**Background**

A rental firm hires out robot kits to schools and universities for courses in robot software. It needs a small tracked robot chassis: a driven base with battery, controller and a flat deck for students' own equipment. Units change hands weekly, get driven into furniture and must be ready again the next day.

**Goals**

- Carry 8 kg spread over the deck.
- With that load, reach 0.6 m/s on the level, climb a 10° ramp continuously, and turn on the spot on vinyl and carpet.
- Climb a 40 mm step unladen.
- Run 4 hours from its own 12 V battery at a mean draw of 18 W, while also feeding a host computer with 5 V at up to 3 A.
- Measure each track's travel to 1 mm.
- Obey the firm's wireless gamepad and show its state on a small display.
- Let a technician change a track, wheel or outer panel in 30 minutes with hand tools.

**Constraints**

- Stored in a locker bay 400 mm long, 300 mm wide and 150 mm high.
- At most 3.5 kg ready to run, without payload.
- At least 25 mm of ground clearance with the payload aboard.
- Dry indoor use, with dust, cable covers and door sills.
- Deck holes for a host computer: 58 x 49 mm, M2.5. An opening for a standard 40 x 20 mm servo. At the front, a seat for an optional arm: four M4 screws on a 14 mm circle.
- The battery pack must have a UN 38.3 transport test record.
- 500 units a year. Works cost at most €300 each, with at most €10,000 of tooling.
- The maker has a general workshop for metal and plastics, an assembly bench, and outside suppliers for castings, mouldings, pressings, springs, electronics and finishing.

---

**What the load asks of the drive**

I expect about 3.1 kg ready to run. With 8 kg on deck that is 11.1 kg, or 109 N. On a 10° ramp the weight pulls back with 109 x sin 10° = 18.9 N. I allow 6 N for the tracks' own drag, so the two tracks must pull about 25 N without overheating.

Turning on the spot is harder. With four road wheels a side at 33.5 and 100.5 mm from the middle, the mean distance is 67 mm. At a friction of 0.5 the floor resists with 109 x 0.5 x 0.067 = 3.65 N m. Tracks 205 mm apart need 17.8 N each for that, plus 3 N of drag.

A sprocket of 13 teeth at 10 mm pitch has a pitch radius of 20.9 mm. The ramp then takes 0.26 N m a side and the turn 0.43 N m. I choose a 12 V, 15 W brushed gearmotor with a 37 mm spur gearbox of 1:30, bought to 0.3 N m rated and 0.72 N m at a 3 A current limit. At 323 rpm it gives 13 x 10 x 323 / 60 = 700 mm/s. The same motor at 1:50 would stay under 0.45 m/s. At 1:20 its rated pull would be 19 N, short of the ramp. A Hall encoder of 11 pulses gives 1,320 counts a sprocket turn, or 0.1 mm of track, so a finer optical one buys nothing.

**Fitting motors, battery and tracks across the width**

The side plates' inner faces stand 142 mm apart. Each motor with its encoder disc takes 61.6 mm, so two fit tail to tail across the rear with 19 mm between them. The shaft sits 7 mm off the gearbox's axis. I turn the gearbox so that the motor lies ahead of the shaft and a little below it: its underside clears the floor by 35 mm, and the track meets a wall 11 mm before the gearbox does.

The battery lies crosswise ahead of the motors. Four hours at 18 W is 72 Wh. A host computer at 15 W, with converter losses, adds nearly as much again. Twelve 18650 cells, three in series, make a 12 V pack of 112 x 68 x 38 mm. With 3 Ah cells, at their mean 3.7 V, it would hold 3 x 3.7 x 12 = 133 Wh, a little short of the 139 Wh needed. I take 3.5 Ah cells, at some extra cost: 3 x 3.7 x 14 = 155 Wh. I buy the pack complete, with its protection board, and ask its supplier for the transport record. The pack's centre is at y 10, well ahead of the motors, so that less of the weight lies at the rear.

The idler's axle is 52 mm above the floor, so the edge of a 40 mm step meets the track below the axle, as climbing needs.

**Frame: one tub or several sheets**

A single folded tub has the fewest joints, but a bent skirt would then scrap the whole chassis. I split it into two side plates, a battery tray that ties them together, a tie rod at the nose, and a shell over the top on six M4 screws. The shell takes the knocks from the side and comes off without disturbing the running gear. Castings would need moulds that the tooling budget can't spare. Laser-cut, folded 5052 needs none, and anodising suits handling by students.

The shell is 2 mm thick. With 80 N in the middle of a 100 mm strip spanning the 129 mm between screw lines, the stress is 39 MPa and the sag under 1 mm. The 33 mm left beside a hole behind the cable opening would see 117 MPa, against a yield of 193. The tray's bulkhead props the deck ahead of its cable opening. The skirts clear the tracks by 3 mm. The nose folds down 45° and carries the arm's seat. Its cable hole ends little more than 1 mm from the bend, so it is drilled after folding.

**Letting the wheels give**

Fixed axles would be cheapest, but every sill would lift the robot on one pair of wheels. Bogies share the load, yet have no spring between a bump and the host computer. I give each of the eight wheels its own trailing arm: 4 mm plate, 30 mm from pivot to axle, with a 22 mm lever pulling a tension spring.

The wheel load is 13.6 N with payload, at which the body sinks about 3 mm by estimate. At full lift, 10.5 mm, the spring holds 38 N at the wheel. A ridge under one pair then carries 76 N of the 109 N before the stops take over. A rubber buffer on the lever's post meets the ends of a curved slot in the side plate. The springs hang inside the plates, because outside them the slack upper run can sag onto the wheels. They pass the battery straps by 3.5 mm.

Each arm turns on a bronze bush over a greased stainless sleeve. The wheel hangs well outboard, so the sleeve has a 16 mm foot to spread the tilting load over the thin plate.

**Wheels and tracks**

Moulding our own links would spend the tooling money on one part. I buy 40 mm acetal chain, 73 links a side. Its guide horns run between two 39 mm discs on a turned 6061 hub with two small flanged bearings. The idlers use the same wheel. That makes 10,000 discs a year, enough for the one progressive die I allow. The sprocket's two plates number only 2,000, so they are laser cut. Their three posts are unevenly spaced, so the plates fit only with their teeth in line. A stainless hub with two set screws, one on the shaft's flat, carries them.

At peak torque the chain pulls 34.5 N, about 25 mm beyond the gearbox boss. That bends the 6 mm shaft to about 45 MPa. Stainless endures some 200 MPa, so even with a notch factor of two the shaft is safe in driving. Backing hard into a wall also loads it, through the track; that and the wear of the gearbox's sleeve bearing need a test.

A sprung tensioner would cost parts and room, so the idler clamps in a 9 mm sloping slot. The price is slack. By estimate, all wheels fully up free 10.9 mm of chain, and riding over the teeth takes 11.6 mm. Wear would eat that 0.7 mm, so the slack must be worked out exactly, and the wheels' lift cut if it falls short.

**Electronics and leads**

The controller sits over the deck opening on a clear acrylic plate, with a display above it and the gamepad receiver ahead. A 5 V, 3 A converter on the board feeds the host's outlet. Converter, outlet and main switch aren't drawn yet. Two relays ahead of the motor sockets join the motors to their drives only while the coils are fed, and otherwise short the windings. The coils take 0.7 W of the robot's 18 W. Two six-wire leads go round the plate's rear edge and down past a rubber trim to the encoders. The battery lead hangs in the open bay behind the pack, where fingers reach its plug from below.

**Building and repairing it**

Each side is built flat on the bench: arms, springs, wheels, motor, sprocket. Then the tray and tie rod join the sides, the idlers go on, the tracks are closed with their last pins and tensioned, and the battery is strapped in. The shell comes down with the electronics already on it. The battery is plugged in last. Setting the track's tension needs the shell off and two spanners.

**Check against the brief**

- Payload: met by calculation for the deck and the springs, with the load centred. The controller and receiver fill the deck's middle, so equipment must stand beside or over them. High sills and drops load the arms through their stops; that is to be tested.
- Speed: met by calculation at 12 V, 0.70 m/s. Below about 10.4 V, near the end of a charge, it falls under 0.6 m/s. Unless the firm agrees to that, the motor needs a faster winding.
- Ramp: met by calculation, 0.26 N m against 0.3 rated, as long as the tracks' drag stays under 9.8 N. I assumed 6 N, which is to be measured.
- Turning on the spot: within peak torque, but 0.43 N m at a friction of 0.5 is above the rating. On grippy carpet (friction 0.7, 0.58 N m) it is good for seconds only, and the firmware cuts a motor that its encoder shows overloaded for 5 s. It can't keep turning without pause, but the brief asks for lasting pull on the ramp only. A full turn takes 3.14 x 205 = 644 mm of each track, under 2 s even at half speed, so single turns are met by calculation; how many may follow one another before the motors overheat is to be tested.
- Step of 40 mm: not shown. Whether the centre of mass passes the step's edge must be worked out, the pack moved forward if not, and the climb tested.
- Four hours: met by calculation with a new pack, even if the host draws its full 3 A throughout. At 90% conversion that is 155 / (18 + 16.7) = 4.5 hours, where 3 Ah cells would last 133 / 34.7 = 3.8. Without a host it is 8.6 hours. Losing a tenth of its capacity takes it back to four, so the run at full draw is to be timed. Older packs miss: a larger one is needed if the firm won't replace them by then.
- Travel measurement: 0.1 mm a count, track slip aside. The gearbox's play at each reversal could take up 1 mm, so this is to be tested, and corrected in the firmware.
- Gamepad and display: the receiver and display are fitted; pairing and firmware are to be tested.
- Locker bay, 400 x 300 x 150 mm: met. It is about 336 mm over the tracks, 342 with the idlers fully out, 255 wide and 129 high.
- Mass: 3.1 kg by estimate, to be weighed.
- Clearance: the body keeps 31 mm at the skirts with payload. The arms' axle ends beside the tracks stand at only 18 mm, so the target is missed in those two narrow strips. Raising them by 7 mm takes road wheels 14 mm larger and every arm's pivot moved, so I ask the firm whether 25 mm under the body alone will do.
- Host, servo and arm patterns: met, at 58 x 49 mm, 41 x 21 mm and four 4.2 mm holes on 14 mm. A host board 85 mm long overhangs the deck's edge by 4 mm. The receiver's lead passes under its inner end, up to 19 mm above the deck, so the host needs four 25 mm posts, which aren't in the model yet.
- Transport record: to be confirmed with the pack's supplier.
- Thirty-minute repair: to be tested. A new track must be tensioned with the shell off, and a new shell needs the electronics moved across.
- Cost and tooling: not costed; quotes must be set against the €300 and €10,000. Folded sheet, bought chain and gearmotors, and a single die serve them.
- Dust and knocks: not shown. The open controller may need a cover, and the grip of the idlers' clamps in a head-on knock must be worked out.

There is no separate stop button. The main switch cuts the drives, and the firmware stops them when no command has come for half a second. On a 10° ramp a loaded robot would then roll away, as 18.9 N pulls against some 6 N of drag. So the relays short the motors' windings whenever the power is off. When only the firmware stops the drives, their bridges must do so. The main switch has a second pole that opens the coils' feed itself, because the motors of a rolling robot would otherwise keep the 5 V up and the relays drawn in. The 13 N left over puts 0.13 N m on each shaft, which the shorted motors hold to a creep of about 0.06 m/s by calculation. The firm has yet to say if it needs a holding brake. From full speed the short passes some 5 A, within the contacts' 7 A. That brakes with 5 x 0.26 = 1.3 N m, above the 0.72 peak, so the gears must be bought to that and tested. The model below still has the small road wheels, and isn't released until the firm has accepted the clearance or they are enlarged. Nothing is sealed, which limits the robot to dry floors.

design.py (build123d, millimetres) builds the pieces and their assembly, and ends with product, the parts list, where each made piece names the folder of its shop programs. Its other words: bodies: what moves as one, the first standing still; joins: how the copies of a body hold; joints: a tree, each at 0 in the pose drawn; stops: copies that meet at the end of a range; couples: gears, screws, belts and cables; rolls: how it runs on the floor; springs: their two ends; cables: drawn only; order: each copy with the way it comes from, and how far; show: about six seconds of the product at work; along: threaded on before the wire is fixed; in_place: wound, tied or threaded where it sits; carries: the load of its use; yearly: how many are made in a year; spec: the ratings, loads, sizes and flows of such a product; drives: what moves each axis; tools: tool points with their payload; unit: two parts of one bought reducer or screw; tolerances: datums, sizes and fits that matter, by piece. Part 1 of 2:

FILE: design.py
"""Tracked aluminium robot chassis. The nose points to -y and the robot's left side is +x."""
import math

from build123d import *

LEFT, RIGHT = SIDES = (1, -1)
SHEET, BEND_R = 2, 2
CLEAR = {2: 2.3, 2.5: 2.8, 3: 3.4, 4: 4.5}  # clearance holes
M3_CLOSE, M4_CLOSE = 3.2, 4.2  # close clearance holes
M4_LOOSE = 5  # takes up the scatter of the bends between shell, side plates and tray
THREAD_PITCH = {2: 0.4, 2.5: 0.45, 3: 0.5, 4: 0.7}
CAP_HEAD = {2: (3.8, 1.5), 2.5: (4.5, 2), 3: (5.5, 2.5), 4: (7, 3)}  # ISO 4762: head, key
BUTTON_HEAD = {3: (5.7, 1.65, 2), 4: (7.6, 2.2, 2.5)}  # ISO 7380: head, height, key
BOLT_HEAD = (7, 2.8)  # ISO 4017 M4: across flats, height
NUT = {2.5: (5, 2), 4: (7, 3.2)}  # ISO 4032: across flats, height
LOCKNUT_H, WASHER_D, WASHER_T = 5, 12, 1  # ISO 10511 M4; ISO 7093 M4
CLINCH_HOLE = 5.4  # M4 self-clinching nut
LEAD_IN, CORNER_R = 0.3, 3

# Shell
LENGTH, WIDTH, DECK_Z = 330, 255, 97
DECK_END, NOSE_Y, NOTCH_X, SLIT = 143, -107, 67, 2
END_ANGLE, FENDER_L, FENDER_R, LIP_L, LIP_R, SEAM = 48, 31, 2, 19, 5, 1
NOSE_ANGLE, NOSE_L, NOSE_R = 45, 73, 4
SKIRT_H, SKIRT_END, SKIRT_TIP, SKIRT_TIP_R, SKIRT_R = 63, 146, 27, 10, 36
CHEVRON_H, CHEVRON_SWEEP, CHEVRON_W, CHEVRON_R = 33, 15, 5, 0.8
SKIRT_CHEVRONS, SKIRT_CHEVRON_Y, SKIRT_CHEVRON_PITCH, SKIRT_CHEVRON_DROP = 5, -108, 51, 33
DECK_CHEVRONS, DECK_CHEVRON_X, DECK_CHEVRON_YS, DECK_CHEVRON_PITCH = 3, 96, (-131.5, 73), 20.5
DECK_SCREW_X, DECK_SCREW_YS, SPARE_YS, SPARE_D = 64.5, (-62, 98.5), (-32.5, 34, 65), 4
BULKHEAD_SCREW_X, BULKHEAD_SCREW_Y = 30, -17
SPARE_HOLES = [(42.5, 18), (-42.5, 18), (0, 135)]
SMALL_HOLES, SMALL_D = [(24.5, -89), (-24.5, -89), (108, 40), (108, 100)], 3.2
PI_HOLES, HOST_AT = (58, 49), (-79, 71)  # Raspberry Pi hole pattern
SERVO_AT, SERVO_CUT, SERVO_HOLES = (9.5, -63), (41, 21), (48, 5)  # standard 40 x 20 servo
HATCH_AT, HATCH, HATCH_R = (0, 76), (66, 60), 4
HORN_S, HORN_D, HORN_PCD, HORN_SCREW_D = 36.5, 7, 14, 4.2  # servo horn
NOSE_PORT_S, NOSE_PORT_D = 8, 10
EYE_X, EYE_L, EYE_W, EYE_ANGLE = 46, 25.5, 10, 45

# Track and wheels
TRACK_X, TRACK_W, LINK_PITCH, LINK_T, CLEAT_H = 102.5, 40, 10, 3.6, 1
GROUND_LINKS, RAMP_LINKS, WRAP_LINKS, TOP_LINKS = 21, 5, 6, 28
KNUCKLES, WINDOW_W, WINDOW_L, GUIDE_H = (2.2, 6.6, 12.4, 16.4), 2.6, 4.6, 5.5
TRACK_PIN_D, KNUCKLE_PLAY = 1.5, 0.3
CLEAT_Y, CLEAT_W, POCKET_XS, POCKET, GUIDE_T = 1, 2.2, (4, 15.5), (6.4, 3.2, 0.8), 1.6
PIN_Z = CLEAT_H + LINK_T / 2
WHEEL_D, WHEEL_PITCH, WHEEL_GAP = 39, 67, 17
WHEEL_Z = CLEAT_H + LINK_T + WHEEL_D / 2
WHEEL_YS = [WHEEL_PITCH * (k - 1.5) for k in range(4)]
POST_R, POST_AF = 8.5, 5
KIDNEY_R, KIDNEY_W, KIDNEY_ARC, KIDNEY_CORNER = 12.5, 5, 60, 1.5
IDLER_Y, IDLER_Z = -143.5, 52
SPROCKET_Y, SPROCKET_Z, TEETH = 145, 56.5, 13
PITCH_R = LINK_PITCH / 2 / math.sin(math.pi / TEETH)
ROOT_R, TIP_R, TOOTH_ROOT_W, TOOTH_TIP_W = 18.5, 22.8, 4.3, 1.4  # riding over the teeth takes 11.6 of slack; with all wheels fully up there are 10.9
INNER_X, OUTER_X = TRACK_X - WHEEL_GAP / 2, TRACK_X + WHEEL_GAP / 2  # the discs' facing sides
BEARING_D, BEARING_W, BEARING_FLANGE_D, BEARING_FLANGE_T, RACE_D = 8, 3, 9.2, 0.6, 5.6  # MF84ZZ
BEARING_IN, BEARING_SEAT = BEARING_W - BEARING_FLANGE_T, BEARING_D - 0.01  # N7, with retaining compound
WHEEL_HUB_D, WHEEL_HUB_FLANGE_T, WHEEL_HUB_WAIST_D = 22, 5, 11
DISC_BORE, DISC_PLAY, DISC_PILOT_L = 10, 0.1, SHEET - BEARING_FLANGE_T
BEARING_LIFT = 0.2  # the outer bearing is pressed on both rings until it meets the tube, so that the axle screw puts no end load on the balls
WHEEL_IN, WHEEL_OUT = INNER_X - SHEET, OUTER_X + SHEET + BEARING_LIFT  # the bearings' outer faces
TUBE_D, TUBE_L, TUBE_COLLAR_D, TUBE_COLLAR_L = 6, WHEEL_OUT - WHEEL_IN - 2 * BEARING_W, 7.7, 4
SPACER_D, SPACER_NOSE, SPACER_BORE, MOUTH = 10, 1, 4.1, 0.2
IDLER_HEX_AF, IDLER_HEX_L = 12, 9

# Side plates
PLATE_X, PLATE_Z = 71, 35
PLATE_OUT, PLATE_TOP = PLATE_X + SHEET, DECK_Z - SHEET
PLATE_ENDS, PLATE_NOSE_Y, PLATE_NOSE_R, PLATE_NOSE_LEAN, PLATE_TAIL_LEAN = (-139, 142), -146, 15, 28, 23
PLATE_CORNER_R, SCALLOP_R = 4, 6
FLANGE_YS, FLANGE_W = (-100, 112), 17
BACK_OFF, TAKE_UP, TENSION_SLOPE = 1.5, 7.5, 35  # the idler's slot is worth a whole link, and falls away from the fender
TIE_AT, TIE_D, TIE_TAP_L = (-137.5, 42), 10, 9

# Suspension: at the wheel 0.5 N on the droop stop, 3 N empty (as drawn), 13 N and 3 of lift with the payload, 38 N and 10.5 of lift on the bump stop
ARM_L, ARM_DROOP, ARM_T = 30, 40, 4
ARM_SAG, ARM_BUMP = 2, 23  # degrees down and up from where the empty robot rides
LEVER_L, LEVER_ANGLE = 22, 80
BOSS_R, AXLE_EYE_R, LEVER_EYE_R = 9, 6, 4.5
BUSH_D, BUSH_BORE, BUSH_L, BUSH_BODY_D, BUSH_PROUD, END_PLAY = 10, 8, 12, 12, 0.4, 0.2
SLEEVE_FOOT_D, SLEEVE_FOOT_T, SLEEVE_PLAY, BUSH_PRESS = 16, 1.5, 0.07, 0.04
GREASE_GROOVE_D, GREASE_GROOVE_W = 7.2, 3
SPRING_X = 65.5  # inside the side plates: the track's upper run sags onto the road wheels when they lift
SPRING_D, SPRING_WIRE, SPRING_COILS, SPRING_FREE, SPRING_FITTED = 9, 1.4, 13, 36.3, 37  # 5.9 N/mm, wound open, with no initial tension
SPRING_RISE = 30  # its leverage grows as the wheel lifts
SPRING_POST_D, SPRING_GROOVE_D, SPRING_GROOVE_W, SPRING_POST_TIP = 6, 4.8, 1.8, 2.5
SPRING_HEAD_D = 7  # wider than the spring's eye, which stays on when the spring goes slack at the droop stop
BUFFER_D, BUFFER_L, BUFFER_GRIP, STOP_SLOT_W = 10, 4.5, 0.1, 11
ARM_X = PLATE_OUT + SLEEVE_FOOT_T + END_PLAY / 2 + BUSH_PROUD
BUSH_SEAT_L = ARM_T + BUSH_PROUD
SLEEVE_L = SLEEVE_FOOT_T + BUSH_L + END_PLAY

# Gearmotor: 37 mm gearbox, six M3 on a circle of 31, 6 mm shaft with a flat
GEARBOX_D, GEARBOX_L, SHAFT_OFFSET, MOTOR_PCD, MOTOR_TAP_L, RATIO = 37, 23.5, 7, 31, 5.5, 30
MOTOR_BOSS_D, MOTOR_BOSS_L, SHAFT_D, SHAFT_FLAT, SHAFT_L = 12, 6, 6, 5.5, 21
CAN_D, CAN_L, CAP_L, ENCODER_T, MAGNET_D, MAGNET_L = 33, 26, 3.5, 1.6, 13.5, 5.5
ARMATURE_D, ROTOR_SHAFT_D = 23, 2
CAP_TABS, CAP_TAB_L = ((2.5, 0), (6, 90)), 2.5  # the end cap's lugs in the can's rim: width, angle
MOTOR_LEAN = 70  # the motor lies ahead of its shaft, so that it clears the floor by 35 and the track meets a step first
ENCODER_X = PLATE_X - GEARBOX_L - CAN_L - CAP_L - ENCODER_T
ENCODER_LEAN, ENCODER_SOCKET_R = 25, 7.5
HUB_D, HUB_L, HUB_FLANGE_D, HUB_FLANGE_T, HUB_PILOT_D, HUB_PILOT_L, SET_SCREW_AT, SET_SCREW_L = 12, 14.5, 24, 2, 9, 2, 3.5, 4
HUB_POST_R = 9  # the screws' heads pass the boss
HUB_POST_ANGLES = [360 / TEETH * k for k in (0, 4, -4)]  # on teeth and uneven: a plate fits only with its teeth in line, either side up
HUB_GAP_ANGLES = (HUB_POST_ANGLES[1] / 2, 180, HUB_POST_ANGLES[2] / 2)
SET_SCREW_ANGLES = HUB_GAP_ANGLES[:2]  # between the flange's screws; the second bears on the shaft's flat

# Battery and tray
BATTERY, BATTERY_Y, CELL_R = (112, 68, 38), 10, 9  # far enough forward that the robot tips onto a step of 50
BATTERY_OUTLET_X, BATTERY_OUTLET_H = 26, 24
FOAM, FOAM_FITTED, FOAM_PITCH = (90, 10, 3), 2.2, 44
TRAY_Z, TRAY_FLOOR_W, TRAY_WALL_W, TRAY_LIP_H, TRAY_TOP_L = 37, 130, 100, 14, 20
TRAY_YS = [BATTERY_Y + s * (BATTERY[1] / 2 + FOAM_FITTED + SHEET) for s in (-1, 1)]
TRAY_EAR_H, TRAY_EAR_W, TRAY_SCREW_YS, TRAY_SCREW_Z = 22, 16, (-12, 26), 52
TRAY_WINDOW, TRAY_WINDOW_PITCH, TRAY_WINDOW_Z = (32, 13, 6), 44, 60
STRAP_W, STRAP_T, STRAP_YS = 16, 1.5, (BATTERY_Y - 16, BATTERY_Y + 16)
TRAY_FLOOR_Z = TRAY_Z + SHEET
BATTERY_Z = TRAY_FLOOR_Z + FOAM_FITTED

# Controller stack; places on the board are taken from its middle
BOARD, BOARD_T, BOARD_R, BOARD_Y, BOARD_HOLE_X = (85, 56), 1.6, 3, 76, -10
STACK_POST_L, STACK_POST_AF, STACK_STUD_L, STACK_TAP_L = 6, 4.5, 6, 5.2
ACRYLIC_XS, ACRYLIC_YS, ACRYLIC_T, ACRYLIC_R = (-45, 54.5), (37, 115), 3, 4
OUTER_POST_X, FRONT_POST_Y = 45.5, 41.5
BOARD_HOLES = [(BOARD_HOLE_X + i * PI_HOLES[0] / 2, j * PI_HOLES[1] / 2) for j in (1, -1) for i in (-1, 1)]
BOARD_POSTS = [(x, BOARD_Y + y) for x, y in BOARD_HOLES]
DECK_POSTS = [(x, y) for y in (BOARD_POSTS[0][1], FRONT_POST_Y) for x in (BOARD_POSTS[0][0], OUTER_POST_X)]
ACRYLIC_Z = DECK_Z + STACK_POST_L
BOARD_Z = ACRYLIC_Z + ACRYLIC_T + STACK_POST_L
BOARD_TOP = BOARD_Z + BOARD_T
XH_PITCH, GH_PITCH, MR30_PITCH, HEADER_PITCH = 2.5, 1.25, 3.6, 2.54  # JST series, Amass MR30 and pin headers
XH, GH, MR30 = (17.4, 7, 6.1), (10.75, 4.1, 4.25), (13.4, 7, 5.4)  # their housings: wide, deep, high
HOUSING_WALL, PLUG_OUT, XH_SETBACK, PIN_AF = 0.8, 1.5, 2.2, 0.64
PLUG_GRIP = 0.06
MOTOR_SOCKET_XS, MOTOR_SOCKET_Y = (31.7, 7.4, -10.2, -27.8), 20.8
MOTOR_WIRES, RECEIVER_WIRES, BATTERY_WIRES, DISPLAY_PINS = 6, 6, 3, 7
RECEIVER_SOCKET_AT = (-39.2, 13)
BATTERY_PADS_AT, BATTERY_PAD_HOLE, PLUG_WINDOW, BATTERY_GRIP_L = (26.3, -13.4), 1.7, (8, 16, 2), 10
SERVO_HEADER_AT, SERVO_PORTS = (5.6, -14.4), 8
DISPLAY, DISPLAY_AT, DISPLAY_HOLES, DISPLAY_POST_L, DISPLAY_T = 27, (-25, -14), 23, 11, 1.2
DISPLAY_SOCKET_AT = (DISPLAY_AT[0], DISPLAY_AT[1] - DISPLAY_HOLES / 2)
DISPLAY_POST_AT = (DISPLAY_AT[0] - DISPLAY_HOLES / 2, DISPLAY_AT[1] + DISPLAY_HOLES / 2)
RECEIVER, RECEIVER_Y, RECEIVER_NECK_L, PAD = (43, 38.5, 13.5), 3.5, 14, (30, 30, 2.5)
RECEIVER_Z = DECK_Z + PAD[2] + RECEIVER[2] / 2
GRIP_YS, RECEIVER_BROW_R, RECEIVER_BROW_Y = (-12, -19, -26), 30, 9
TONGUE, ADAPTER_L, ADAPTER_SOCKET_Y = (37, 4, 6), 17.5, 8  # the gamepad port's nine-pole plug
DISPLAY_SOCKET_H, TRIM_L = 8.5, 56
RELAY, RELAY_XS, RELAY_Y, RELAY_HOLE = (19, 15.5, 15.3), (31, 11), 7.5, 1.3
RELAY_PINS = [(-7.1, 0), (-5.1, 6), (-5.1, -6), (7.1, 6), (7.1, -6)]  # moving contact, coil, fixed contacts

UP = (Align.CENTER, Align.CENTER, Align.MIN)
DOWN = (Align.CENTER, Align.CENTER, Align.MAX)
FROM_FOLD = (Align.CENTER, Align.MIN)


def polar(radius, angle, about=(0, 0)):
    return about[0] + radius * math.cos(math.radians(angle)), about[1] + radius * math.sin(math.radians(angle))


def row(count, pitch):
    return [pitch * (k - (count - 1) / 2) for k in range(count)]


AXLE_AT, LEVER_AT = polar(ARM_L, -ARM_DROOP), polar(LEVER_L, LEVER_ANGLE)
PIVOT_Z = WHEEL_Z - AXLE_AT[1]
PIVOT_YS = [y - AXLE_AT[0] for y in WHEEL_YS]
HOOK_IN = (SPRING_WIRE + SPRING_GROOVE_D) / 2  # from the spring's end to the middle of its post
ANCHOR_AT = polar(SPRING_FITTED - 2 * HOOK_IN, SPRING_RISE, LEVER_AT)
SPRING_ENDS = polar(-HOOK_IN, SPRING_RISE, LEVER_AT), polar(HOOK_IN, SPRING_RISE, ANCHOR_AT)
LEVER_Z, ANCHOR_Z = PIVOT_Z + LEVER_AT[1], PIVOT_Z + ANCHOR_AT[1]
MOTOR_Y, MOTOR_Z = polar(-SHAFT_OFFSET, 90 - MOTOR_LEAN, (SPROCKET_Y, SPROCKET_Z))
MOTOR_HOLES = [polar(MOTOR_PCD / 2, 60 * k) for k in range(6)]
MOTOR_SCREWS = [polar(MOTOR_PCD / 2, 60 * k - MOTOR_LEAN, (MOTOR_Y, MOTOR_Z)) for k in range(6)]
BATTERY_PADS = [(BATTERY_PADS_AT[0], BATTERY_PADS_AT[1] - y) for y in row(BATTERY_WIRES, MR30_PITCH)]  # plus, minus, charger's minus


# ---------------------------------------------------------------- sheet metal
def setback(angle):
    """From the sharp outer corner of a fold to the start of its radius."""
    return (BEND_R + SHEET) * math.tan(math.radians(angle / 2))


def edge_plane(corner, toward, normal):
    """A sheet's outer face at a fold: the origin on the sharp corner, y toward the flange."""
    return Plane(corner, x_dir=Vector(toward).cross(Vector(normal)), z_dir=normal)


def fold(edge, angle, width):
    """Adds the bend at an edge, and gives the plane of the flange's outer face with y down the flange."""
    back = setback(angle)
    axis = Axis(edge.from_local_coords((0, -back, -BEND_R - SHEET)), -edge.x_dir)
    with BuildSketch(Plane(edge.from_local_coords((0, -back, -SHEET / 2)), x_dir=edge.x_dir, z_dir=edge.y_dir)) as section:
        Rectangle(width, SHEET)
    revolve(section.sketch, axis, angle)
    return Plane(edge.origin, x_dir=edge.x_dir, z_dir=edge.z_dir.rotate(Axis((0, 0, 0), -edge.x_dir), angle))


def flange(width, length, angle=90, radius=CORNER_R):
    """The flat of a plain flange, with its free corners rounded."""
    with BuildSketch() as flat:
        with Locations((0, setback(angle))):
            Rectangle(width, length - setback(angle), align=FROM_FOLD)
        fillet(flat.vertices().group_by(Axis.Y)[-1], radius)
    return flat.sketch


def chevron():
    """The slot of deck and skirts, with its tip at the origin, pointing to -x."""
    with BuildSketch() as slot:
        Polygon((0, 0), (CHEVRON_SWEEP, -CHEVRON_H / 2), (CHEVRON_SWEEP + CHEVRON_W, -CHEVRON_H / 2), (CHEVRON_W, 0),
                (CHEVRON_SWEEP + CHEVRON_W, CHEVRON_H / 2), (CHEVRON_SWEEP, CHEVRON_H / 2), align=None)
        fillet(slot.vertices(), CHEVRON_R)
    return slot.sketch


def make_shell():
    flat_x, flat_y = WIDTH / 2 - setback(90), DECK_END - setback(END_ANGLE)
    fold_x, fold_y = flat_x - SEAM, flat_y - SEAM  # the folds end short of the corners
    side_x, nose_w = WIDTH / 2 - SHEET - SEAM, 2 * (NOTCH_X - SLIT)
    nose_flat, slot = NOSE_Y + setback(NOSE_ANGLE), chevron()
    with BuildPart() as shell:
        with BuildSketch(Plane.XY.offset(DECK_Z)):
            Rectangle(2 * flat_x, 2 * fold_y)
            Rectangle(2 * fold_x, 2 * flat_y)
            with Locations((0, nose_flat)):
                Rectangle(2 * NOTCH_X, DECK_END, align=(Align.CENTER, Align.MAX), mode=Mode.SUBTRACT)
                with GridLocations(nose_w + SLIT, 0, 2, 1):
                    SlotCenterToCenter(SLIT, SLIT, rotation=90, mode=Mode.SUBTRACT)
            with Locations([(s * DECK_CHEVRON_X, y + k * DECK_CHEVRON_PITCH) for s in SIDES for y in DECK_CHEVRON_YS for k in range(DECK_CHEVRONS)]):
                add(slot, rotation=90, mode=Mode.SUBTRACT)
            with Locations([(s * DECK_SCREW_X, y) for s in SIDES for y in DECK_SCREW_YS], [(s * BULKHEAD_SCREW_X, BULKHEAD_SCREW_Y) for s in SIDES]):
                Circle(M4_LOOSE / 2, mode=Mode.SUBTRACT)
            with Locations([(s * DECK_SCREW_X, y) for s in SIDES for y in SPARE_YS], SPARE_HOLES):
                Circle(SPARE_D / 2, mode=Mode.SUBTRACT)
            with Locations(SMALL_HOLES, DECK_POSTS):
                Circle(SMALL_D / 2, mode=Mode.SUBTRACT)
            with Locations(HOST_AT), GridLocations(*PI_HOLES, 2, 2):
                Circle(SMALL_D / 2, mode=Mode.SUBTRACT)
            with Locations(SERVO_AT):
                RectangleRounded(*SERVO_CUT, 1, mode=Mode.SUBTRACT)
                with GridLocations(*SERVO_HOLES, 2, 3):
                    Circle(SMALL_D / 2, mode=Mode.SUBTRACT)
            with Locations(HATCH_AT):
                RectangleRounded(*HATCH, HATCH_R, mode=Mode.SUBTRACT)
        extrude(amount=-SHEET)

        # Skirts
        for s in SIDES:
            with BuildSketch(fold(edge_plane((s * WIDTH / 2, 0, DECK_Z), (s, 0, 0), (0, 0, 1)), 90, 2 * fold_y)) as skirt:
                with BuildLine():
                    heel = (LENGTH / 2 - SKIRT_R, SKIRT_H)
                    Polyline((0, setback(90)), (SKIRT_END, setback(90)), (LENGTH / 2, SKIRT_TIP))
                    RadiusArc((LENGTH / 2, SKIRT_TIP), heel, -SKIRT_R)
                    Line(heel, (0, SKIRT_H))
                    mirror(about=Plane.YZ)
                make_face()
                fillet([v for v in skirt.vertices() if abs(v.Y - SKIRT_TIP) < 0.01], SKIRT_TIP_R)
                with Locations([(-s * (SKIRT_CHEVRON_Y + k * SKIRT_CHEVRON_PITCH), SKIRT_CHEVRON_DROP) for k in range(SKIRT_CHEVRONS)]):
                    add(slot, rotation=90 + 90 * s, mode=Mode.SUBTRACT)
            extrude(amount=-SHEET)

        # Fenders and rear lip
        for s in SIDES:
            edge = edge_plane((s * (NOTCH_X + fold_x) / 2, -DECK_END, DECK_Z), (0, -1, 0), (0, 0, 1))
            with BuildSketch(fold(edge, END_ANGLE, fold_x - NOTCH_X)):
                with Locations((-s * (side_x - fold_x) / 2, 0)):
                    add(flange(side_x - NOTCH_X, FENDER_L, END_ANGLE, FENDER_R))
            extrude(amount=-SHEET)
        with BuildSketch(fold(edge_plane((0, DECK_END, DECK_Z), (0, 1, 0), (0, 0, 1)), END_ANGLE, 2 * fold_x)):
            add(flange(2 * side_x, LIP_L, END_ANGLE, LIP_R))
        extrude(amount=-SHEET)

        # Nose, with the seat of the optional arm
        with BuildSketch(fold(edge_plane((0, NOSE_Y, DECK_Z), (0, -1, 0), (0, 0, 1)), NOSE_ANGLE, nose_w)):
            add(flange(nose_w, NOSE_L, NOSE_ANGLE, NOSE_R))
            with Locations((0, NOSE_PORT_S)):
                Circle(NOSE_PORT_D / 2, mode=Mode.SUBTRACT)
            with Locations((0, HORN_S)):
                Circle(HORN_D / 2, mode=Mode.SUBTRACT)
                with PolarLocations(HORN_PCD / 2, 4):
                    Circle(HORN_SCREW_D / 2, mode=Mode.SUBTRACT)
            for s in SIDES:
                with Locations((s * EYE_X, HORN_S)):
                    SlotOverall(EYE_L, EYE_W, rotation=-s * EYE_ANGLE, mode=Mode.SUBTRACT)
        extrude(amount=-SHEET)
    return shell.part


def make_left_side_plate():
    top, shoulder = PLATE_TOP - setback(90), PLATE_TOP - 1
    nose, tail, tail_r = (PLATE_NOSE_Y, PLATE_Z + PLATE_NOSE_R), (MOTOR_Y, MOTOR_Z), MOTOR_Z - PLATE_Z
    front, rear = polar(PLATE_NOSE_R, 180 - PLATE_NOSE_LEAN, nose), polar(tail_r, PLATE_TAIL_LEAN, tail)
    flange_y, flange_l = sum(FLANGE_YS) / 2, FLANGE_YS[1] - FLANGE_YS[0]
    stop_lead = math.degrees((STOP_SLOT_W - BUFFER_D) / 2 / LEVER_L)
    lifted = polar(ARM_L, ARM_BUMP - ARM_DROOP)
    with BuildPart() as plate:
        with BuildSketch(Plane.YZ.offset(PLATE_X)) as web:
            with BuildLine():
                Polyline(rear, (PLATE_ENDS[1], shoulder), (PLATE_ENDS[0], shoulder), front)
                RadiusArc(front, (PLATE_NOSE_Y, PLATE_Z), -PLATE_NOSE_R)
                Line((PLATE_NOSE_Y, PLATE_Z), (MOTOR_Y, PLATE_Z))
                RadiusArc((MOTOR_Y, PLATE_Z), rear, -tail_r)
            make_face()
            fillet(web.vertices().group_by(Axis.Y)[-1], PLATE_CORNER_R)
            with Locations((flange_y, top)):
                Rectangle(flange_l, SHEET * 2, align=FROM_FOLD, mode=Mode.SUBTRACT)
                with Locations((0, 1)), GridLocations(flange_l + SLIT, 0, 2, 1):
                    SlotCenterToCenter(3 * SLIT, SLIT, rotation=90, mode=Mode.SUBTRACT)

            # Motor seat and the idler's tensioning slot
            with Locations((SPROCKET_Y, SPROCKET_Z)):
                Circle(MOTOR_BOSS_D / 2 + 0.15, mode=Mode.SUBTRACT)
            with Locations(MOTOR_SCREWS):
                Circle(CLEAR[3] / 2, mode=Mode.SUBTRACT)
            with Locations(polar((BACK_OFF - TAKE_UP) / 2, TENSION_SLOPE, (IDLER_Y, IDLER_Z))):
                SlotCenterToCenter(BACK_OFF + TAKE_UP, M4_CLOSE, rotation=TENSION_SLOPE, mode=Mode.SUBTRACT)
            with Locations(TIE_AT):
                Circle(CLEAR[4] / 2, mode=Mode.SUBTRACT)

            # At each station: pivot, stop slot, spring post, and room for the axle's nut
            for y in PIVOT_YS:
                with Locations((y, PIVOT_Z)):
                    Circle(M4_CLOSE / 2, mode=Mode.SUBTRACT)
                with BuildLine(mode=Mode.PRIVATE) as swing:
                    CenterArc((y, PIVOT_Z), LEVER_L, LEVER_ANGLE - ARM_SAG + stop_lead, ARM_SAG + ARM_BUMP - 2 * stop_lead)
                SlotArc(swing.wire(), STOP_SLOT_W, mode=Mode.SUBTRACT)
                with Locations((y + ANCHOR_AT[0], ANCHOR_Z)):
                    Circle(CLEAR[3] / 2, mode=Mode.SUBTRACT)
                with Locations((y + lifted[0], PLATE_Z)):
                    Circle(SCALLOP_R, mode=Mode.SUBTRACT)
            with Locations([(y, TRAY_SCREW_Z) for y in TRAY_SCREW_YS]):
                Circle(M4_LOOSE / 2, mode=Mode.SUBTRACT)
        extrude(amount=SHEET)

        # Top flange under the deck
        with BuildSketch(fold(edge_plane((PLATE_OUT, flange_y, PLATE_TOP), (0, 0, 1), (1, 0, 0)), 90, flange_l)):
            add(flange(flange_l, FLANGE_W))
            with Locations([(y - flange_y, PLATE_OUT - DECK_SCREW_X) for y in DECK_SCREW_YS]):
                Circle(CLINCH_HOLE / 2, mode=Mode.SUBTRACT)
            with Locations([(y - flange_y, PLATE_OUT - DECK_SCREW_X) for y in SPARE_YS]):
                Circle(CLEAR[4] / 2, mode=Mode.SUBTRACT)
        extrude(amount=-SHEET)
    return plate.part


def make_right_side_plate():
    with BuildPart() as plate:
        add(make_left_side_plate())
        mirror(about=Plane.YZ, mode=Mode.REPLACE)
    return plate.part


def make_battery_tray():
    """The cross member between the side plates; its bulkhead props the middle of the deck"""
    back, wall_h = setback(90), PLATE_TOP - TRAY_Z
    floor_l = TRAY_YS[1] - TRAY_YS[0] - 2 * back
    with BuildPart() as tray:
        with BuildSketch(Plane.XY.offset(TRAY_Z)):
            with Locations((0, BATTERY_Y)):
                Rectangle(TRAY_WALL_W, floor_l)
                RectangleRounded(TRAY_FLOOR_W, floor_l - 2 * SLIT, 2)
            with Locations([(0, y) for y in TRAY_SCREW_YS]):
                Rectangle(2 * (PLATE_X - back), TRAY_EAR_W)
            with Locations([(s * (BATTERY[0] + STRAP_T) / 2, y) for s in SIDES for y in STRAP_YS]):
                RectangleRounded(STRAP_T + 1.5, STRAP_W + 2, 0.5, mode=Mode.SUBTRACT)
        extrude(amount=SHEET)
        for s in SIDES:
            for y in TRAY_SCREW_YS:
                with BuildSketch(fold(edge_plane((s * PLATE_X, y, TRAY_Z), (s, 0, 0), (0, 0, -1)), 90, TRAY_EAR_W)):
                    add(flange(TRAY_EAR_W, TRAY_EAR_H))
                    with Locations((0, TRAY_SCREW_Z - TRAY_Z)):
                        Circle(CLINCH_HOLE / 2, mode=Mode.SUBTRACT)
                extrude(amount=-SHEET)
        with BuildSketch(fold(edge_plane((0, TRAY_YS[1], TRAY_Z), (0, 1, 0), (0, 0, -1)), 90, TRAY_WALL_W)):
            add(flange(TRAY_WALL_W, TRAY_LIP_H))
        extrude(amount=-SHEET)
        with BuildSketch(fold(edge_plane((0, TRAY_YS[0], TRAY_Z), (0, -1, 0), (0, 0, -1)), 90, TRAY_WALL_W)):
            with Locations((0, wall_h / 2)):
                Rectangle(TRAY_WALL_W, wall_h - 2 * back)
            with Locations((0, TRAY_WINDOW_Z - TRAY_Z)), GridLocations(TRAY_WINDOW_PITCH, 0, 2, 1):
                RectangleRounded(*TRAY_WINDOW, mode=Mode.SUBTRACT)
        extrude(amount=-SHEET)
        with BuildSketch(fold(edge_plane((0, TRAY_YS[0], PLATE_TOP), (0, 0, 1), (0, -1, 0)), 90, TRAY_WALL_W)):
            add(flange(TRAY_WALL_W, TRAY_TOP_L))
            with Locations([(s * BULKHEAD_SCREW_X, BULKHEAD_SCREW_Y - TRAY_YS[0]) for s in SIDES]):
                Circle(CLINCH_HOLE / 2, mode=Mode.SUBTRACT)
        extrude(amount=-SHEET)
    return tray.part


def make_swing_arm():
    """A bell crank about the origin: the wheel trails below, the spring pulls on the lever above"""
    with BuildPart() as arm:
        with BuildSketch() as outline:
            for length, angle, eye in ((ARM_L, -ARM_DROOP, AXLE_EYE_R), (LEVER_L, LEVER_ANGLE, LEVER_EYE_R)):
                tip, flank = polar(length, angle), math.degrees(math.acos((BOSS_R - eye) / length))
                Polygon(polar(BOSS_R, angle - flank), polar(eye, angle - flank, tip), polar(eye, angle + flank, tip), polar(BOSS_R, angle + flank), align=None)
                with Locations(tip):
                    Circle(eye)
            Circle(BOSS_R)
            fillet(outline.vertices().sort_by_distance((*polar(BOSS_R, (LEVER_ANGLE - ARM_DROOP) / 2), 0))[0], 5)
            Circle(BUSH_D / 2, mode=Mode.SUBTRACT)
            with Locations(AXLE_AT):
                Circle(M4_CLOSE / 2, mode=Mode.SUBTRACT)
            with Locations(LEVER_AT):
                Circle(M3_CLOSE / 2, mode=Mode.SUBTRACT)
        extrude(amount=ARM_T)
        chamfer([e for e in arm.edges().filter_by(GeomType.CIRCLE) if abs(e.radius - BUSH_D / 2) < 0.01], LEAD_IN)
    return arm.part


def make_wheel_disc():
    with BuildPart() as disc:
        with BuildSketch(mode=Mode.PRIVATE) as kidney:
            Circle(KIDNEY_R + KIDNEY_W / 2)
            Circle(KIDNEY_R - KIDNEY_W / 2, mode=Mode.SUBTRACT)
            Polygon((0, 0), polar(WHEEL_D, -KIDNEY_ARC / 2), polar(WHEEL_D, KIDNEY_ARC / 2), align=None, mode=Mode.INTERSECT)
            fillet(kidney.vertices(), KIDNEY_CORNER)
        with BuildSketch():
            Circle(WHEEL_D / 2)
            Circle(DISC_BORE / 2, mode=Mode.SUBTRACT)
            with PolarLocations(POST_R, 3):
                Circle(M3_CLOSE / 2, mode=Mode.SUBTRACT)
            with PolarLocations(0, 3, start_angle=60):
                add(kidney.sketch_local, mode=Mode.SUBTRACT)
        extrude(amount=SHEET)
    return disc.part


def make_sprocket_plate():
    """Each post hole lies under a tooth, and the first on x."""
    with BuildPart() as plate:
        with BuildSketch() as outline:
            Circle(ROOT_R)
            with PolarLocations(0, TEETH):
                Polygon((ROOT_R - 0.3, -TOOTH_ROOT_W / 2), (TIP_R, -TOOTH_TIP_W / 2), (TIP_R, TOOTH_TIP_W / 2), (ROOT_R - 0.3, TOOTH_ROOT_W / 2), align=None)
            fillet([v for v in outline.vertices() if math.hypot(v.X, v.Y) > TIP_R - 0.1], 0.5)
            Circle(HUB_PILOT_D / 2 + 0.1, mode=Mode.SUBTRACT)
            with Locations([polar(HUB_POST_R, angle) for angle in HUB_POST_ANGLES]):
                Circle(M3_CLOSE / 2, mode=Mode.SUBTRACT)
            with Locations([polar(KIDNEY_R, angle) for angle in HUB_GAP_ANGLES]):
                Circle(KIDNEY_W / 2 + 0.5, mode=Mode.SUBTRACT)
        extrude(amount=SHEET)
    return plate.part


def make_clear_plate():
    with BuildPart() as plate:
        with BuildSketch():
            with Locations((sum(ACRYLIC_XS) / 2, sum(ACRYLIC_YS) / 2)):
                RectangleRounded(ACRYLIC_XS[1] - ACRYLIC_XS[0], ACRYLIC_YS[1] - ACRYLIC_YS[0], ACRYLIC_R)
            with Locations(DECK_POSTS, BOARD_POSTS[1:]):
                Circle(SMALL_D / 2, mode=Mode.SUBTRACT)
            with Locations((BATTERY_PADS_AT[0], BOARD_Y + BATTERY_PADS_AT[1])):
                RectangleRounded(*PLUG_WINDOW, mode=Mode.SUBTRACT)  # passes the battery lead and its plug
        extrude(amount=ACRYLIC_T)
    return plate.part


# ---------------------------------------------------------------- turned pieces
def turned(*outline):
    """Revolves an outline of (diameter, height) about z."""
    with BuildSketch(Plane.XZ) as half:
        Polygon(*[(d / 2, z) for d, z in outline], align=None)
    revolve(half.sketch, Axis.Z)


def make_drive_hub():
    """z = 0 is the face that carries the inner sprocket plate."""
    with BuildPart() as hub:
        turned((SHAFT_D + 0.6, -HUB_L), (HUB_D - 0.6, -HUB_L), (HUB_D, 0.3 - HUB_L), (HUB_D, -HUB_FLANGE_T), (HUB_FLANGE_D, -HUB_FLANGE_T), (HUB_FLANGE_D, 0),
               (HUB_PILOT_D, 0), (HUB_PILOT_D, HUB_PILOT_L - 0.4), (HUB_PILOT_D - 0.8, HUB_PILOT_L), (SHAFT_D, HUB_PILOT_L), (SHAFT_D, 0.3 - HUB_L))
        with Locations([polar(HUB_POST_R, angle) for angle in HUB_POST_ANGLES]):
            Hole(M3_CLOSE / 2)
        for angle in SET_SCREW_ANGLES:
            with Locations(Plane((0, 0, SET_SCREW_AT - HUB_L), z_dir=(*polar(1, angle), 0))):
                Cylinder(3 / 2, HUB_D, align=UP, mode=Mode.SUBTRACT)
    return hub.part


def make_wheel_hub():
    """Both bearings sit in its one bore, and each disc on a pilot; z = 0 is the face that carries the inner disc"""
    pilot, end = DISC_BORE - DISC_PLAY, -DISC_PILOT_L
    half = [(BEARING_SEAT, end + MOUTH), (BEARING_SEAT + 2 * MOUTH, end), (pilot - 2 * MOUTH, end), (pilot, end + MOUTH), (pilot, 0), (WHEEL_HUB_D, 0),
            (WHEEL_HUB_D, WHEEL_HUB_FLANGE_T), (WHEEL_HUB_WAIST_D, WHEEL_HUB_FLANGE_T)]
    with BuildPart() as hub:
        turned(*half, *((d, WHEEL_GAP - z) for d, z in half[::-1]))
        with PolarLocations(POST_R, 3):
            Hole(3 / 2)
    return hub.part


def make_pivot_bush():
    """z = 0 is the shoulder that is pressed against the arm's outer face"""
    seat, body = BUSH_D + BUSH_PRESS, BUSH_SEAT_L - BUSH_L
    with BuildPart() as bush:
        turned((BUSH_BORE, body), (BUSH_BODY_D, body), (BUSH_BODY_D, 0), (seat, 0), (seat, BUSH_SEAT_L - 0.6), (BUSH_D - 0.4, BUSH_SEAT_L),
               (BUSH_BORE + 2 * MOUTH, BUSH_SEAT_L), (BUSH_BORE, BUSH_SEAT_L - MOUTH))
    return bush.part


GREASE_GROOVE_ZS = [(SLEEVE_FOOT_T + SLEEVE_L + s * GREASE_GROOVE_W) / 2 for s in (-1, 1)]


def make_pivot_sleeve():
    """Its wide foot spreads the wheel's moment over the side plate; the groove is packed with lithium grease"""
    journal, (low, high) = BUSH_BORE - SLEEVE_PLAY, GREASE_GROOVE_ZS
    with BuildPart() as sleeve:
        turned((SPACER_BORE, 0), (SLEEVE_FOOT_D, 0), (SLEEVE_FOOT_D, SLEEVE_FOOT_T), (journal, SLEEVE_FOOT_T), (journal, low), (GREASE_GROOVE_D, low),
               (GREASE_GROOVE_D, high), (journal, high), (journal, SLEEVE_L - LEAD_IN), (journal - 2 * LEAD_IN, SLEEVE_L),
               (SPACER_BORE + 2 * LEAD_IN, SLEEVE_L), (SPACER_BORE, SLEEVE_L - LEAD_IN))
    return sleeve.part


def make_tie_rod():
    """Joins the side plates' noses beside the idlers"""
    with BuildPart() as rod:
        Cylinder(TIE_D / 2, 2 * PLATE_X)
        chamfer(rod.edges().filter_by(GeomType.CIRCLE), LEAD_IN)
        with Locations(Plane.XY.offset(PLATE_X), (-Plane.XY).offset(PLATE_X)):
            Hole(4 / 2, TIE_TAP_L)
            Hole((4 - THREAD_PITCH[4]) / 2, TIE_TAP_L + 3 * THREAD_PITCH[4])
    return rod.part


def spring_post(groove_z):
    """Tapped M3 through. It goes foot first through the spring's eye, which lies in the groove under its head"""
    low, high, top = groove_z - SPRING_GROOVE_W / 2, groove_z + SPRING_GROOVE_W / 2, groove_z + SPRING_POST_TIP
    with BuildPart() as post:
        turned((3, 0), (SPRING_POST_D, 0), (SPRING_POST_D, low), (SPRING_GROOVE_D, low), (SPRING_GROOVE_D, high), (SPRING_HEAD_D, high),
               (SPRING_HEAD_D, top - 0.4), (SPRING_HEAD_D - 0.8, top), (3, top))
    return post.part


ARM_GROOVE_Z, PLATE_GROOVE_Z = ARM_X - SPRING_X, PLATE_X - SPRING_X


def make_arm_post():
    """It reaches in through the side plate's curved slot, whose ends stop its buffer"""
    return spring_post(ARM_GROOVE_Z)


def make_arm_buffer():
    with BuildPart() as buffer:
        Cylinder(BUFFER_D / 2, BUFFER_L, align=UP)
        Hole((SPRING_POST_D - BUFFER_GRIP) / 2)
    return buffer.part


def make_plate_post():
    return spring_post(PLATE_GROOVE_Z)


def axle_spacer(length, bore):
    """Its nose bears on the bearing's inner ring only"""
    turned((bore, 0), (SPACER_D, 0), (SPACER_D, length - 3 * SPACER_NOSE), (RACE_D, length - SPACER_NOSE), (RACE_D, length),
           (bore + 2 * MOUTH, length), (bore, length - MOUTH))


WHEEL_SPACER_L, IDLER_SPACER_L = WHEEL_IN - ARM_X - ARM_T, WHEEL_IN - PLATE_OUT


def make_wheel_spacer():
    with BuildPart() as spacer:
        axle_spacer(WHEEL_SPACER_L, SPACER_BORE)
    return spacer.part


def make_idler_spacer():
    """Tapped M4 from both ends. With the shell off, one spanner holds its hexagon from below and another turns the tension screw from above"""
    with BuildPart() as spacer:
        axle_spacer(IDLER_SPACER_L, 4)
        hexagon(IDLER_HEX_AF, IDLER_HEX_L)
        Hole(4 / 2)
    return spacer.part


def make_bearing_tube():
    """Its collar keeps it on the axis of the hub's bore until the axle screw is in"""
    step = (TUBE_L - TUBE_COLLAR_L) / 2
    half = [(SPACER_BORE, MOUTH), (SPACER_BORE + 2 * MOUTH, 0), (TUBE_D, 0), (TUBE_D, step - 1), (TUBE_COLLAR_D, step)]
    with BuildPart() as tube:
        turned(*half, *((d, TUBE_L - z) for d, z in half[::-1]))
    return tube.part


def make_spring():
    """A tension spring with an eye at each end"""
    eye = (SPRING_D - SPRING_WIRE) / 2
    with BuildPart() as spring:
        turned((SPRING_D - 2 * SPRING_WIRE, 2 * eye - SPRING_WIRE / 2), (SPRING_D, 2 * eye - SPRING_WIRE / 2),
               (SPRING_D, SPRING_FITTED - 2 * eye + SPRING_WIRE / 2), (SPRING_D - 2 * SPRING_WIRE, SPRING_FITTED - 2 * eye + SPRING_WIRE / 2))
        with BuildSketch(Plane.XZ):
            for centre, toward in ((eye, 1), (SPRING_FITTED - eye, -1)):
                with Locations((0, centre)):
                    Circle(SPRING_D / 2)
                    with Locations((0, toward * eye / 2)):
                        Rectangle(SPRING_D - 0.2, eye)
                    Circle(SPRING_D / 2 - SPRING_WIRE, mode=Mode.SUBTRACT)
                    with Locations((0, toward * eye)):
                        Rectangle(SPRING_D - 2 * SPRING_WIRE - 0.2, 2 * eye, mode=Mode.SUBTRACT)
            Rectangle(2 * SPRING_D, SPRING_FITTED, align=FROM_FOLD, mode=Mode.INTERSECT)
        extrude(amount=SPRING_WIRE / 2, both=True)
    return spring.part


# ---------------------------------------------------------------- track
def wrap(start, centre, radius):
    """The pins from a ramp's foot, up the taut ramp and round a wheel that lies toward +y."""
    span, ramp = math.dist(start, centre), RAMP_LINKS * LINK_PITCH
    first = math.degrees(math.atan2(start[1] - centre[1], start[0] - centre[0]) + math.acos((span ** 2 + radius ** 2 - ramp ** 2) / (2 * span * radius)))
    step = 2 * math.degrees(math.asin(LINK_PITCH / 2 / radius))
    seated = [polar(radius, first + k * step, centre) for k in range(WRAP_LINKS + 1)]
    return [tuple(a + (b - a) * k / RAMP_LINKS for a, b in zip(start, seated[0])) for k in range(RAMP_LINKS)] + seated, first + step / 2


def hang(start, end):
    """The pins of the slack upper run, on an arc from the sprocket to the idler"""
    kink = math.degrees(math.sqrt(24 * (1 - math.dist(start, end) / (TOP_LINKS * LINK_PITCH)) / (TOP_LINKS ** 2 - 1)))
    chord, pins = math.degrees(math.atan2(end[1] - start[1], end[0] - start[0])), [start]
    for off in row(TOP_LINKS, kink)[:-1]:
        pins.append(polar(LINK_PITCH, chord - off, pins[-1]))
    return pins[1:]


def track_loop():
    """The (y, z) of all pins round the loop, and the angle of a sprocket tooth that stands in a link."""
    ground = [(y, PIN_Z) for y in row(GROUND_LINKS + 1, LINK_PITCH)]
    foot = polar(LINK_PITCH, 2 * math.degrees(math.atan((ground[-1][0] - WHEEL_YS[-1]) / (WHEEL_Z - PIN_Z))), ground[-1])
    idler_r = math.hypot(math.sqrt(WHEEL_D ** 2 - WINDOW_L ** 2) / 2 + LINK_T / 2, LINK_PITCH / 2)
    rear, tooth = wrap(foot, (SPROCKET_Y, SPROCKET_Z), PITCH_R)
    front = [(-y, z) for y, z in wrap(foot, (-IDLER_Y, IDLER_Z), idler_r)[0][::-1]]
    return ground + rear + hang(rear[-1], front[0]) + front, tooth


TRACK_PINS, TOOTH_ANGLE = track_loop()


def track_link():
    """Hinged at y = 0 and y = LINK_PITCH; +z faces the wheels."""
    middle, half, notch = LINK_PITCH / 2, LINK_T / 2, LINK_T + 0.4
    bounds = [-TRACK_W / 2, *(-x for x in KNUCKLES[::-1]), *KNUCKLES, TRACK_W / 2]
    with BuildPart() as link:
        with BuildSketch(Plane.YZ):
            with Locations((middle, 0)):
                SlotCenterToCenter(LINK_PITCH, LINK_T)
        extrude(amount=TRACK_W / 2, both=True)
        for k, (a, b) in enumerate(zip(bounds, bounds[1:])):
            with Locations(((a + b) / 2, LINK_PITCH * (1 - k % 2), 0)):
                Box(b - a + KNUCKLE_PLAY, notch, notch, mode=Mode.SUBTRACT)
        with BuildSketch(Plane.XZ.offset(-CLEAT_Y)):
            with Locations((0, -half)):
                Trapezoid(TRACK_W - 3, CLEAT_H, 30, rotation=180, align=(Align.CENTER, Align.MIN))
        extrude(amount=-CLEAT_W)
        with Locations([(s * x, middle + 0.5, -half) for s in SIDES for x in POCKET_XS]):
            Box(*POCKET, align=UP, mode=Mode.SUBTRACT)
        with Locations([(s * (WHEEL_GAP + SHEET) / 2, middle, 0) for s in SIDES]):
            Box(WINDOW_W, WINDOW_L, 2 * LINK_T, mode=Mode.SUBTRACT)
        for s in SIDES:
            with BuildSketch(Plane.YZ.offset(s * (WHEEL_GAP / 2 - 0.5))):
                with Locations((middle, half)):
                    Trapezoid(WINDOW_L, GUIDE_H, 75, align=FROM_FOLD)
            extrude(amount=-s * GUIDE_T)
    return link.part


def make_track():
    """The closed chain, link by link with its steel pins."""
    link = track_link()
    with BuildPart() as pin:
        with BuildSketch(Plane.YZ):
            RegularPolygon(TRACK_PIN_D / 2, 8)
        extrude(amount=TRACK_W / 2, both=True)
    with BuildPart() as pinned:
        add([link, pin.part])
    places = [Location((0, *a), (math.degrees(math.atan2(b[1] - a[1], b[0] - a[0])), 0, 0)) for a, b in zip(TRACK_PINS, TRACK_PINS[1:] + TRACK_PINS[:1])]
    return Compound([place * pinned.part.solid() for place in places])

# ---------------------------------------------------------------- gearmotor: z = 0 is the mounting face, on the motor's own axis
def make_gearbox():
    with BuildPart() as box:
        Cylinder(GEARBOX_D / 2, GEARBOX_L, align=DOWN)
        chamfer(box.edges().filter_by(GeomType.CIRCLE), 0.5)
        with Locations((0, SHAFT_OFFSET)):
            Cylinder(MOTOR_BOSS_D / 2, MOTOR_BOSS_L, align=UP)
            Cylinder(SHAFT_D / 2 + 0.02, 2 * MOTOR_BOSS_L + 20, mode=Mode.SUBTRACT)
        with Locations((0, 2, -MOTOR_TAP_L - 0.5)):  # room for the gears
            Cylinder(13, 6, align=DOWN, mode=Mode.SUBTRACT)
        with Locations((0, 0, -MOTOR_TAP_L - 1)):
            Cylinder(2.7, GEARBOX_L, align=DOWN, mode=Mode.SUBTRACT)
        with Locations(MOTOR_HOLES):
            Cylinder(3 / 2, MOTOR_TAP_L, align=DOWN, mode=Mode.SUBTRACT)
    return box.part


def make_output_shaft():
    """On its own axis, with the flat toward -x; the last gear's hub lies inside the gearbox"""
    with BuildPart() as shaft:
        low, d = -MOTOR_TAP_L - 0.6, SHAFT_D - 0.02
        turned((0, -15), (d, -15), (d, low - 5.8), (8, low - 5.8), (8, low), (d, low), (d, SHAFT_L - 0.4), (d - 0.8, SHAFT_L), (0, SHAFT_L))
        with Locations((SHAFT_D / 2 - SHAFT_FLAT, 0, MOTOR_BOSS_L + 1)):
            Box(SHAFT_D, SHAFT_D, SHAFT_L, align=(Align.MAX, Align.CENTER, Align.MIN), mode=Mode.SUBTRACT)
    return shaft.part


def cap_tabs(mode):
    with BuildSketch(Plane.XY.offset(-GEARBOX_L - CAN_L)) as tabs:
        for width, angle in CAP_TABS:
            Rectangle(2 * CAN_D, width, rotation=angle)
        Circle(CAN_D / 2 + (mode == Mode.SUBTRACT), mode=Mode.INTERSECT)
        Circle(CAN_D / 2 - 1.5, mode=Mode.SUBTRACT)
    extrude(tabs.sketch, CAP_TAB_L, mode=mode)


def make_motor_can():
    with BuildPart() as can:
        top, low, bore = -GEARBOX_L, -GEARBOX_L - CAN_L, ROTOR_SHAFT_D + 0.04
        turned((bore, top), (CAN_D - 1.6, top), (CAN_D, top - 0.8), (CAN_D, low), (ARMATURE_D + 1, low), (ARMATURE_D + 1, top - 2), (bore, top - 2))
        cap_tabs(Mode.SUBTRACT)
    return can.part


def make_encoder_board():
    """The motor's end cap, and on it the board with its two Hall sensors, the motor's terminals and their suppression capacitors."""
    with BuildPart() as board:
        top, face, bore = -GEARBOX_L - CAN_L, ENCODER_X - PLATE_X, ROTOR_SHAFT_D + 0.04
        turned((bore, top), (CAN_D, top), (CAN_D, top - CAP_L + 1), (CAN_D - 6, top - CAP_L + 1), (CAN_D - 6, top - CAP_L), (CAN_D, top - CAP_L), (CAN_D, face), (bore, face))
        with Locations((0, 0, face)), PolarLocations(MAGNET_D / 2 + 1.5, 2, start_angle=-135, angular_range=180):
            Box(1.5, 4, 4, align=DOWN)
        with Locations((0, 0, face)), PolarLocations(CAN_D / 2 - 3, 2):
            Box(1.5, 3, 1.5, align=DOWN)
            with Locations((-3, 0)):
                Box(1.3, 2, 1, align=DOWN)
        cap_tabs(Mode.ADD)
    return board.part


def make_rotor():
    """The encoder's magnet disc, and on its shaft the armature and pinion"""
    with BuildPart() as rotor:
        top, low, disc, d = -GEARBOX_L - 2.1, -GEARBOX_L - CAN_L + 0.1, ENCODER_X - PLATE_X - 1.5, ROTOR_SHAFT_D
        turned((0, -8), (5, -8), (5, -14), (d, -14), (d, top), (6, top), (6, top - 2), (ARMATURE_D, top - 2), (ARMATURE_D, low + 4), (6, low + 4), (6, low), (d, low),
               (d, disc), (MAGNET_D, disc), (MAGNET_D, disc - MAGNET_L), (0, disc - MAGNET_L))
    return rotor.part


# ---------------------------------------------------------------- electrics
def make_control_board():
    with BuildPart() as board:
        with BuildSketch():
            RectangleRounded(*BOARD, BOARD_R)
            with Locations(BOARD_HOLES):
                Circle(2.7 / 2, mode=Mode.SUBTRACT)
            with Locations(DISPLAY_POST_AT):
                Circle(2.2 / 2, mode=Mode.SUBTRACT)
            for places, count, pitch, d in (([(x, MOTOR_SOCKET_Y) for x in MOTOR_SOCKET_XS], MOTOR_WIRES, XH_PITCH, 0.95), (BATTERY_PADS, 1, 0, BATTERY_PAD_HOLE),
                                            ([DISPLAY_SOCKET_AT], DISPLAY_PINS, HEADER_PITCH, 1), ([SERVO_HEADER_AT], SERVO_PORTS, HEADER_PITCH, 1),
                                            ([(x + a, RELAY_Y + b) for x in RELAY_XS for a, b in RELAY_PINS], 1, 0, RELAY_HOLE)):
                with Locations(places), GridLocations(pitch, 0, count, 1):
                    Circle(d / 2, mode=Mode.SUBTRACT)
        extrude(amount=BOARD_T)
    return board.part


def housing(size):
    """A JST socket that lies on z = 0 with its back at y = 0, open toward +y, with two keyways in its roof."""
    width, depth, height = size
    with Locations((0, depth / 2, height / 2)):
        Box(*size)
        with Locations((0, HOUSING_WALL, 0)):
            Box(width - 2 * HOUSING_WALL, depth, height - 2 * HOUSING_WALL, mode=Mode.SUBTRACT)
    with Locations([(s * width / 4, depth * 0.8, height) for s in SIDES]):
        Box(1.4, depth, 2 * HOUSING_WALL + 0.2, mode=Mode.SUBTRACT)


def make_socket(size):
    with BuildPart() as socket:
        housing(size)
    return socket.part


def make_plug(size, count, pitch, grip=PLUG_OUT):
    """In its socket's coordinates, with its key ribs and a cell for each wire."""
    width, depth, height = size
    with BuildPart() as plug:
        with Locations((0, HOUSING_WALL, height / 2)):
            Box(width - 2 * HOUSING_WALL + PLUG_GRIP, depth, height - 2 * HOUSING_WALL + PLUG_GRIP, align=(Align.CENTER, Align.MIN, Align.CENTER))
        with Locations((0, depth + grip, height / 2)):
            Box(width, grip - 0.1, height - 0.4, align=(Align.CENTER, Align.MAX, Align.CENTER))
        with Locations([(s * width / 4, depth * 0.8, height - HOUSING_WALL) for s in SIDES]):
            Box(1, depth / 2, 0.6)
        with Locations([(x, HOUSING_WALL, height / 2) for x in row(count, pitch)]):
            Box(pitch / 3, depth * 1.7, pitch / 3, mode=Mode.SUBTRACT)
    return plug.part


def make_motor_socket():
    height = XH[2]
    with BuildPart() as socket:
        housing(XH)
        with Locations([(x, -XH_SETBACK, height / 2) for x in row(MOTOR_WIRES, XH_PITCH)]):
            Box(PIN_AF, XH_SETBACK + XH[1] - 1.5, PIN_AF, align=(Align.CENTER, Align.MIN, Align.CENTER))
            with Locations((0, 0, PIN_AF / 2)):
                Box(PIN_AF, PIN_AF, height / 2 + BOARD_T + 1.5, align=DOWN)
    return socket.part


def make_servo_header():
    """The signal row of the servo ports."""
    with BuildPart() as header:
        with GridLocations(HEADER_PITCH, 0, SERVO_PORTS, 1):
            Box(HEADER_PITCH, HEADER_PITCH - 0.2, HEADER_PITCH, align=UP)
            with Locations((0, 0, -3)):
                Box(PIN_AF, PIN_AF, 11.5, align=UP)
    return header.part


def make_relay():
    """Shorts its motor's windings while its coil is unfed."""
    with BuildPart() as relay:
        Box(*RELAY, align=UP)
        with Locations(RELAY_PINS):
            Box(PIN_AF, PIN_AF, BOARD_T + 1.9, align=DOWN)
    return relay.part


def make_edge_trim():
    """Rubber channel on the edge of the deck's opening, where the motor leads cross it"""
    with BuildPart() as trim:
        with BuildSketch(Plane.YZ):
            with Locations((1.4, 0)):
                RectangleRounded(4.4, SHEET + 1.6, 0.7)
            Rectangle(8, SHEET, align=(Align.MIN, Align.CENTER), mode=Mode.SUBTRACT)
        extrude(amount=TRIM_L / 2, both=True)
    return trim.part


def make_battery():
    with BuildPart() as pack:  # twelve 18650 cells in two layers
        Box(*BATTERY, align=UP)
        fillet(pack.edges().filter_by(Axis.Y), CELL_R)
    return pack.part


def make_battery_pad():
    with BuildPart() as pad:
        Box(*FOAM, align=UP)
    return pad.part


def make_battery_strap():
    """Round the pack and under the tray's floor"""
    with BuildPart() as strap:
        with BuildSketch(Plane.XZ):
            for grow, mode in ((STRAP_T, Mode.ADD), (0, Mode.SUBTRACT)):
                with BuildSketch(mode=Mode.PRIVATE) as loop:
                    with Locations((0, TRAY_Z - BATTERY_Z - grow)):
                        Rectangle(BATTERY[0] + 2 * grow, BATTERY[2] + BATTERY_Z - TRAY_Z + 2 * grow, align=FROM_FOLD)
                    fillet(loop.vertices().group_by(Axis.Y)[-1], CELL_R + grow)
                    fillet(loop.vertices().group_by(Axis.Y)[0], 0.5 + grow)
                add(loop.sketch_local, mode=mode)
        extrude(amount=STRAP_W / 2, both=True)
    return strap.part


def make_receiver():
    """The gamepad's receiver; its seam lies at y = 0, its plug toward +y."""
    width, length, height = RECEIVER
    with BuildPart() as receiver:
        with BuildSketch(Plane.XZ):
            RectangleRounded(width, height, 4.5)
        extrude(amount=length)
        fillet(receiver.edges().group_by(Axis.Y)[0], 2.5)
        with BuildSketch(Plane.XZ):
            RectangleRounded(width - 2, height - 2, 3.5)
        extrude(amount=-0.6)
        with BuildSketch(Plane.XZ.offset(-0.6)):
            RectangleRounded(width - 0.6, height - 0.6, 3.5)
        extrude(amount=0.6 - RECEIVER_NECK_L)
        with BuildSketch(Plane.XY.offset(height / 2)):
            Rectangle(width, RECEIVER_NECK_L, align=FROM_FOLD)
            with Locations((0, RECEIVER_BROW_Y - RECEIVER_BROW_R)):
                Circle(RECEIVER_BROW_R, mode=Mode.SUBTRACT)
        extrude(amount=-0.9, mode=Mode.SUBTRACT)
        with Locations((0, RECEIVER_NECK_L + TONGUE[1] / 2, 0)):
            Box(*TONGUE)
        with Locations([Location((s * (width / 2 + 1.4), y, 0), (30, 0, 0)) for s in SIDES for y in GRIP_YS]):
            Cylinder(2, height, mode=Mode.SUBTRACT)
        with Locations(Plane.XZ.offset(length)), Locations((1, -1), (9, -1)):
            Cylinder(1.2, 1, mode=Mode.SUBTRACT)
    return receiver.part


def make_receiver_adapter():
    """The gamepad port on its small board; y = 0 is its mouth."""
    with BuildPart() as adapter:
        with BuildSketch(Plane.XZ):
            RectangleRounded(TONGUE[0] + 3, TONGUE[2] + 4, 2)
        extrude(amount=-TONGUE[1] - 1)
        with Locations((0, TONGUE[1] / 2, 0)):
            Box(TONGUE[0] - PLUG_GRIP, TONGUE[1], TONGUE[2] - PLUG_GRIP, mode=Mode.SUBTRACT)
        with Locations((0, TONGUE[1] + 1, 0)):
            Box(TONGUE[0] - 1, ADAPTER_L - TONGUE[1] - 1, 1.6, align=(Align.CENTER, Align.MIN, Align.MIN))
            with Locations([(x, 0, 1.6) for x in row(9, 4)]):
                Box(1, 6, 1.4, align=(Align.CENTER, Align.MIN, Align.MIN))
    return adapter.part


def make_receiver_pad():
    with BuildPart() as pad:
        Box(*PAD, align=UP)
    return pad.part
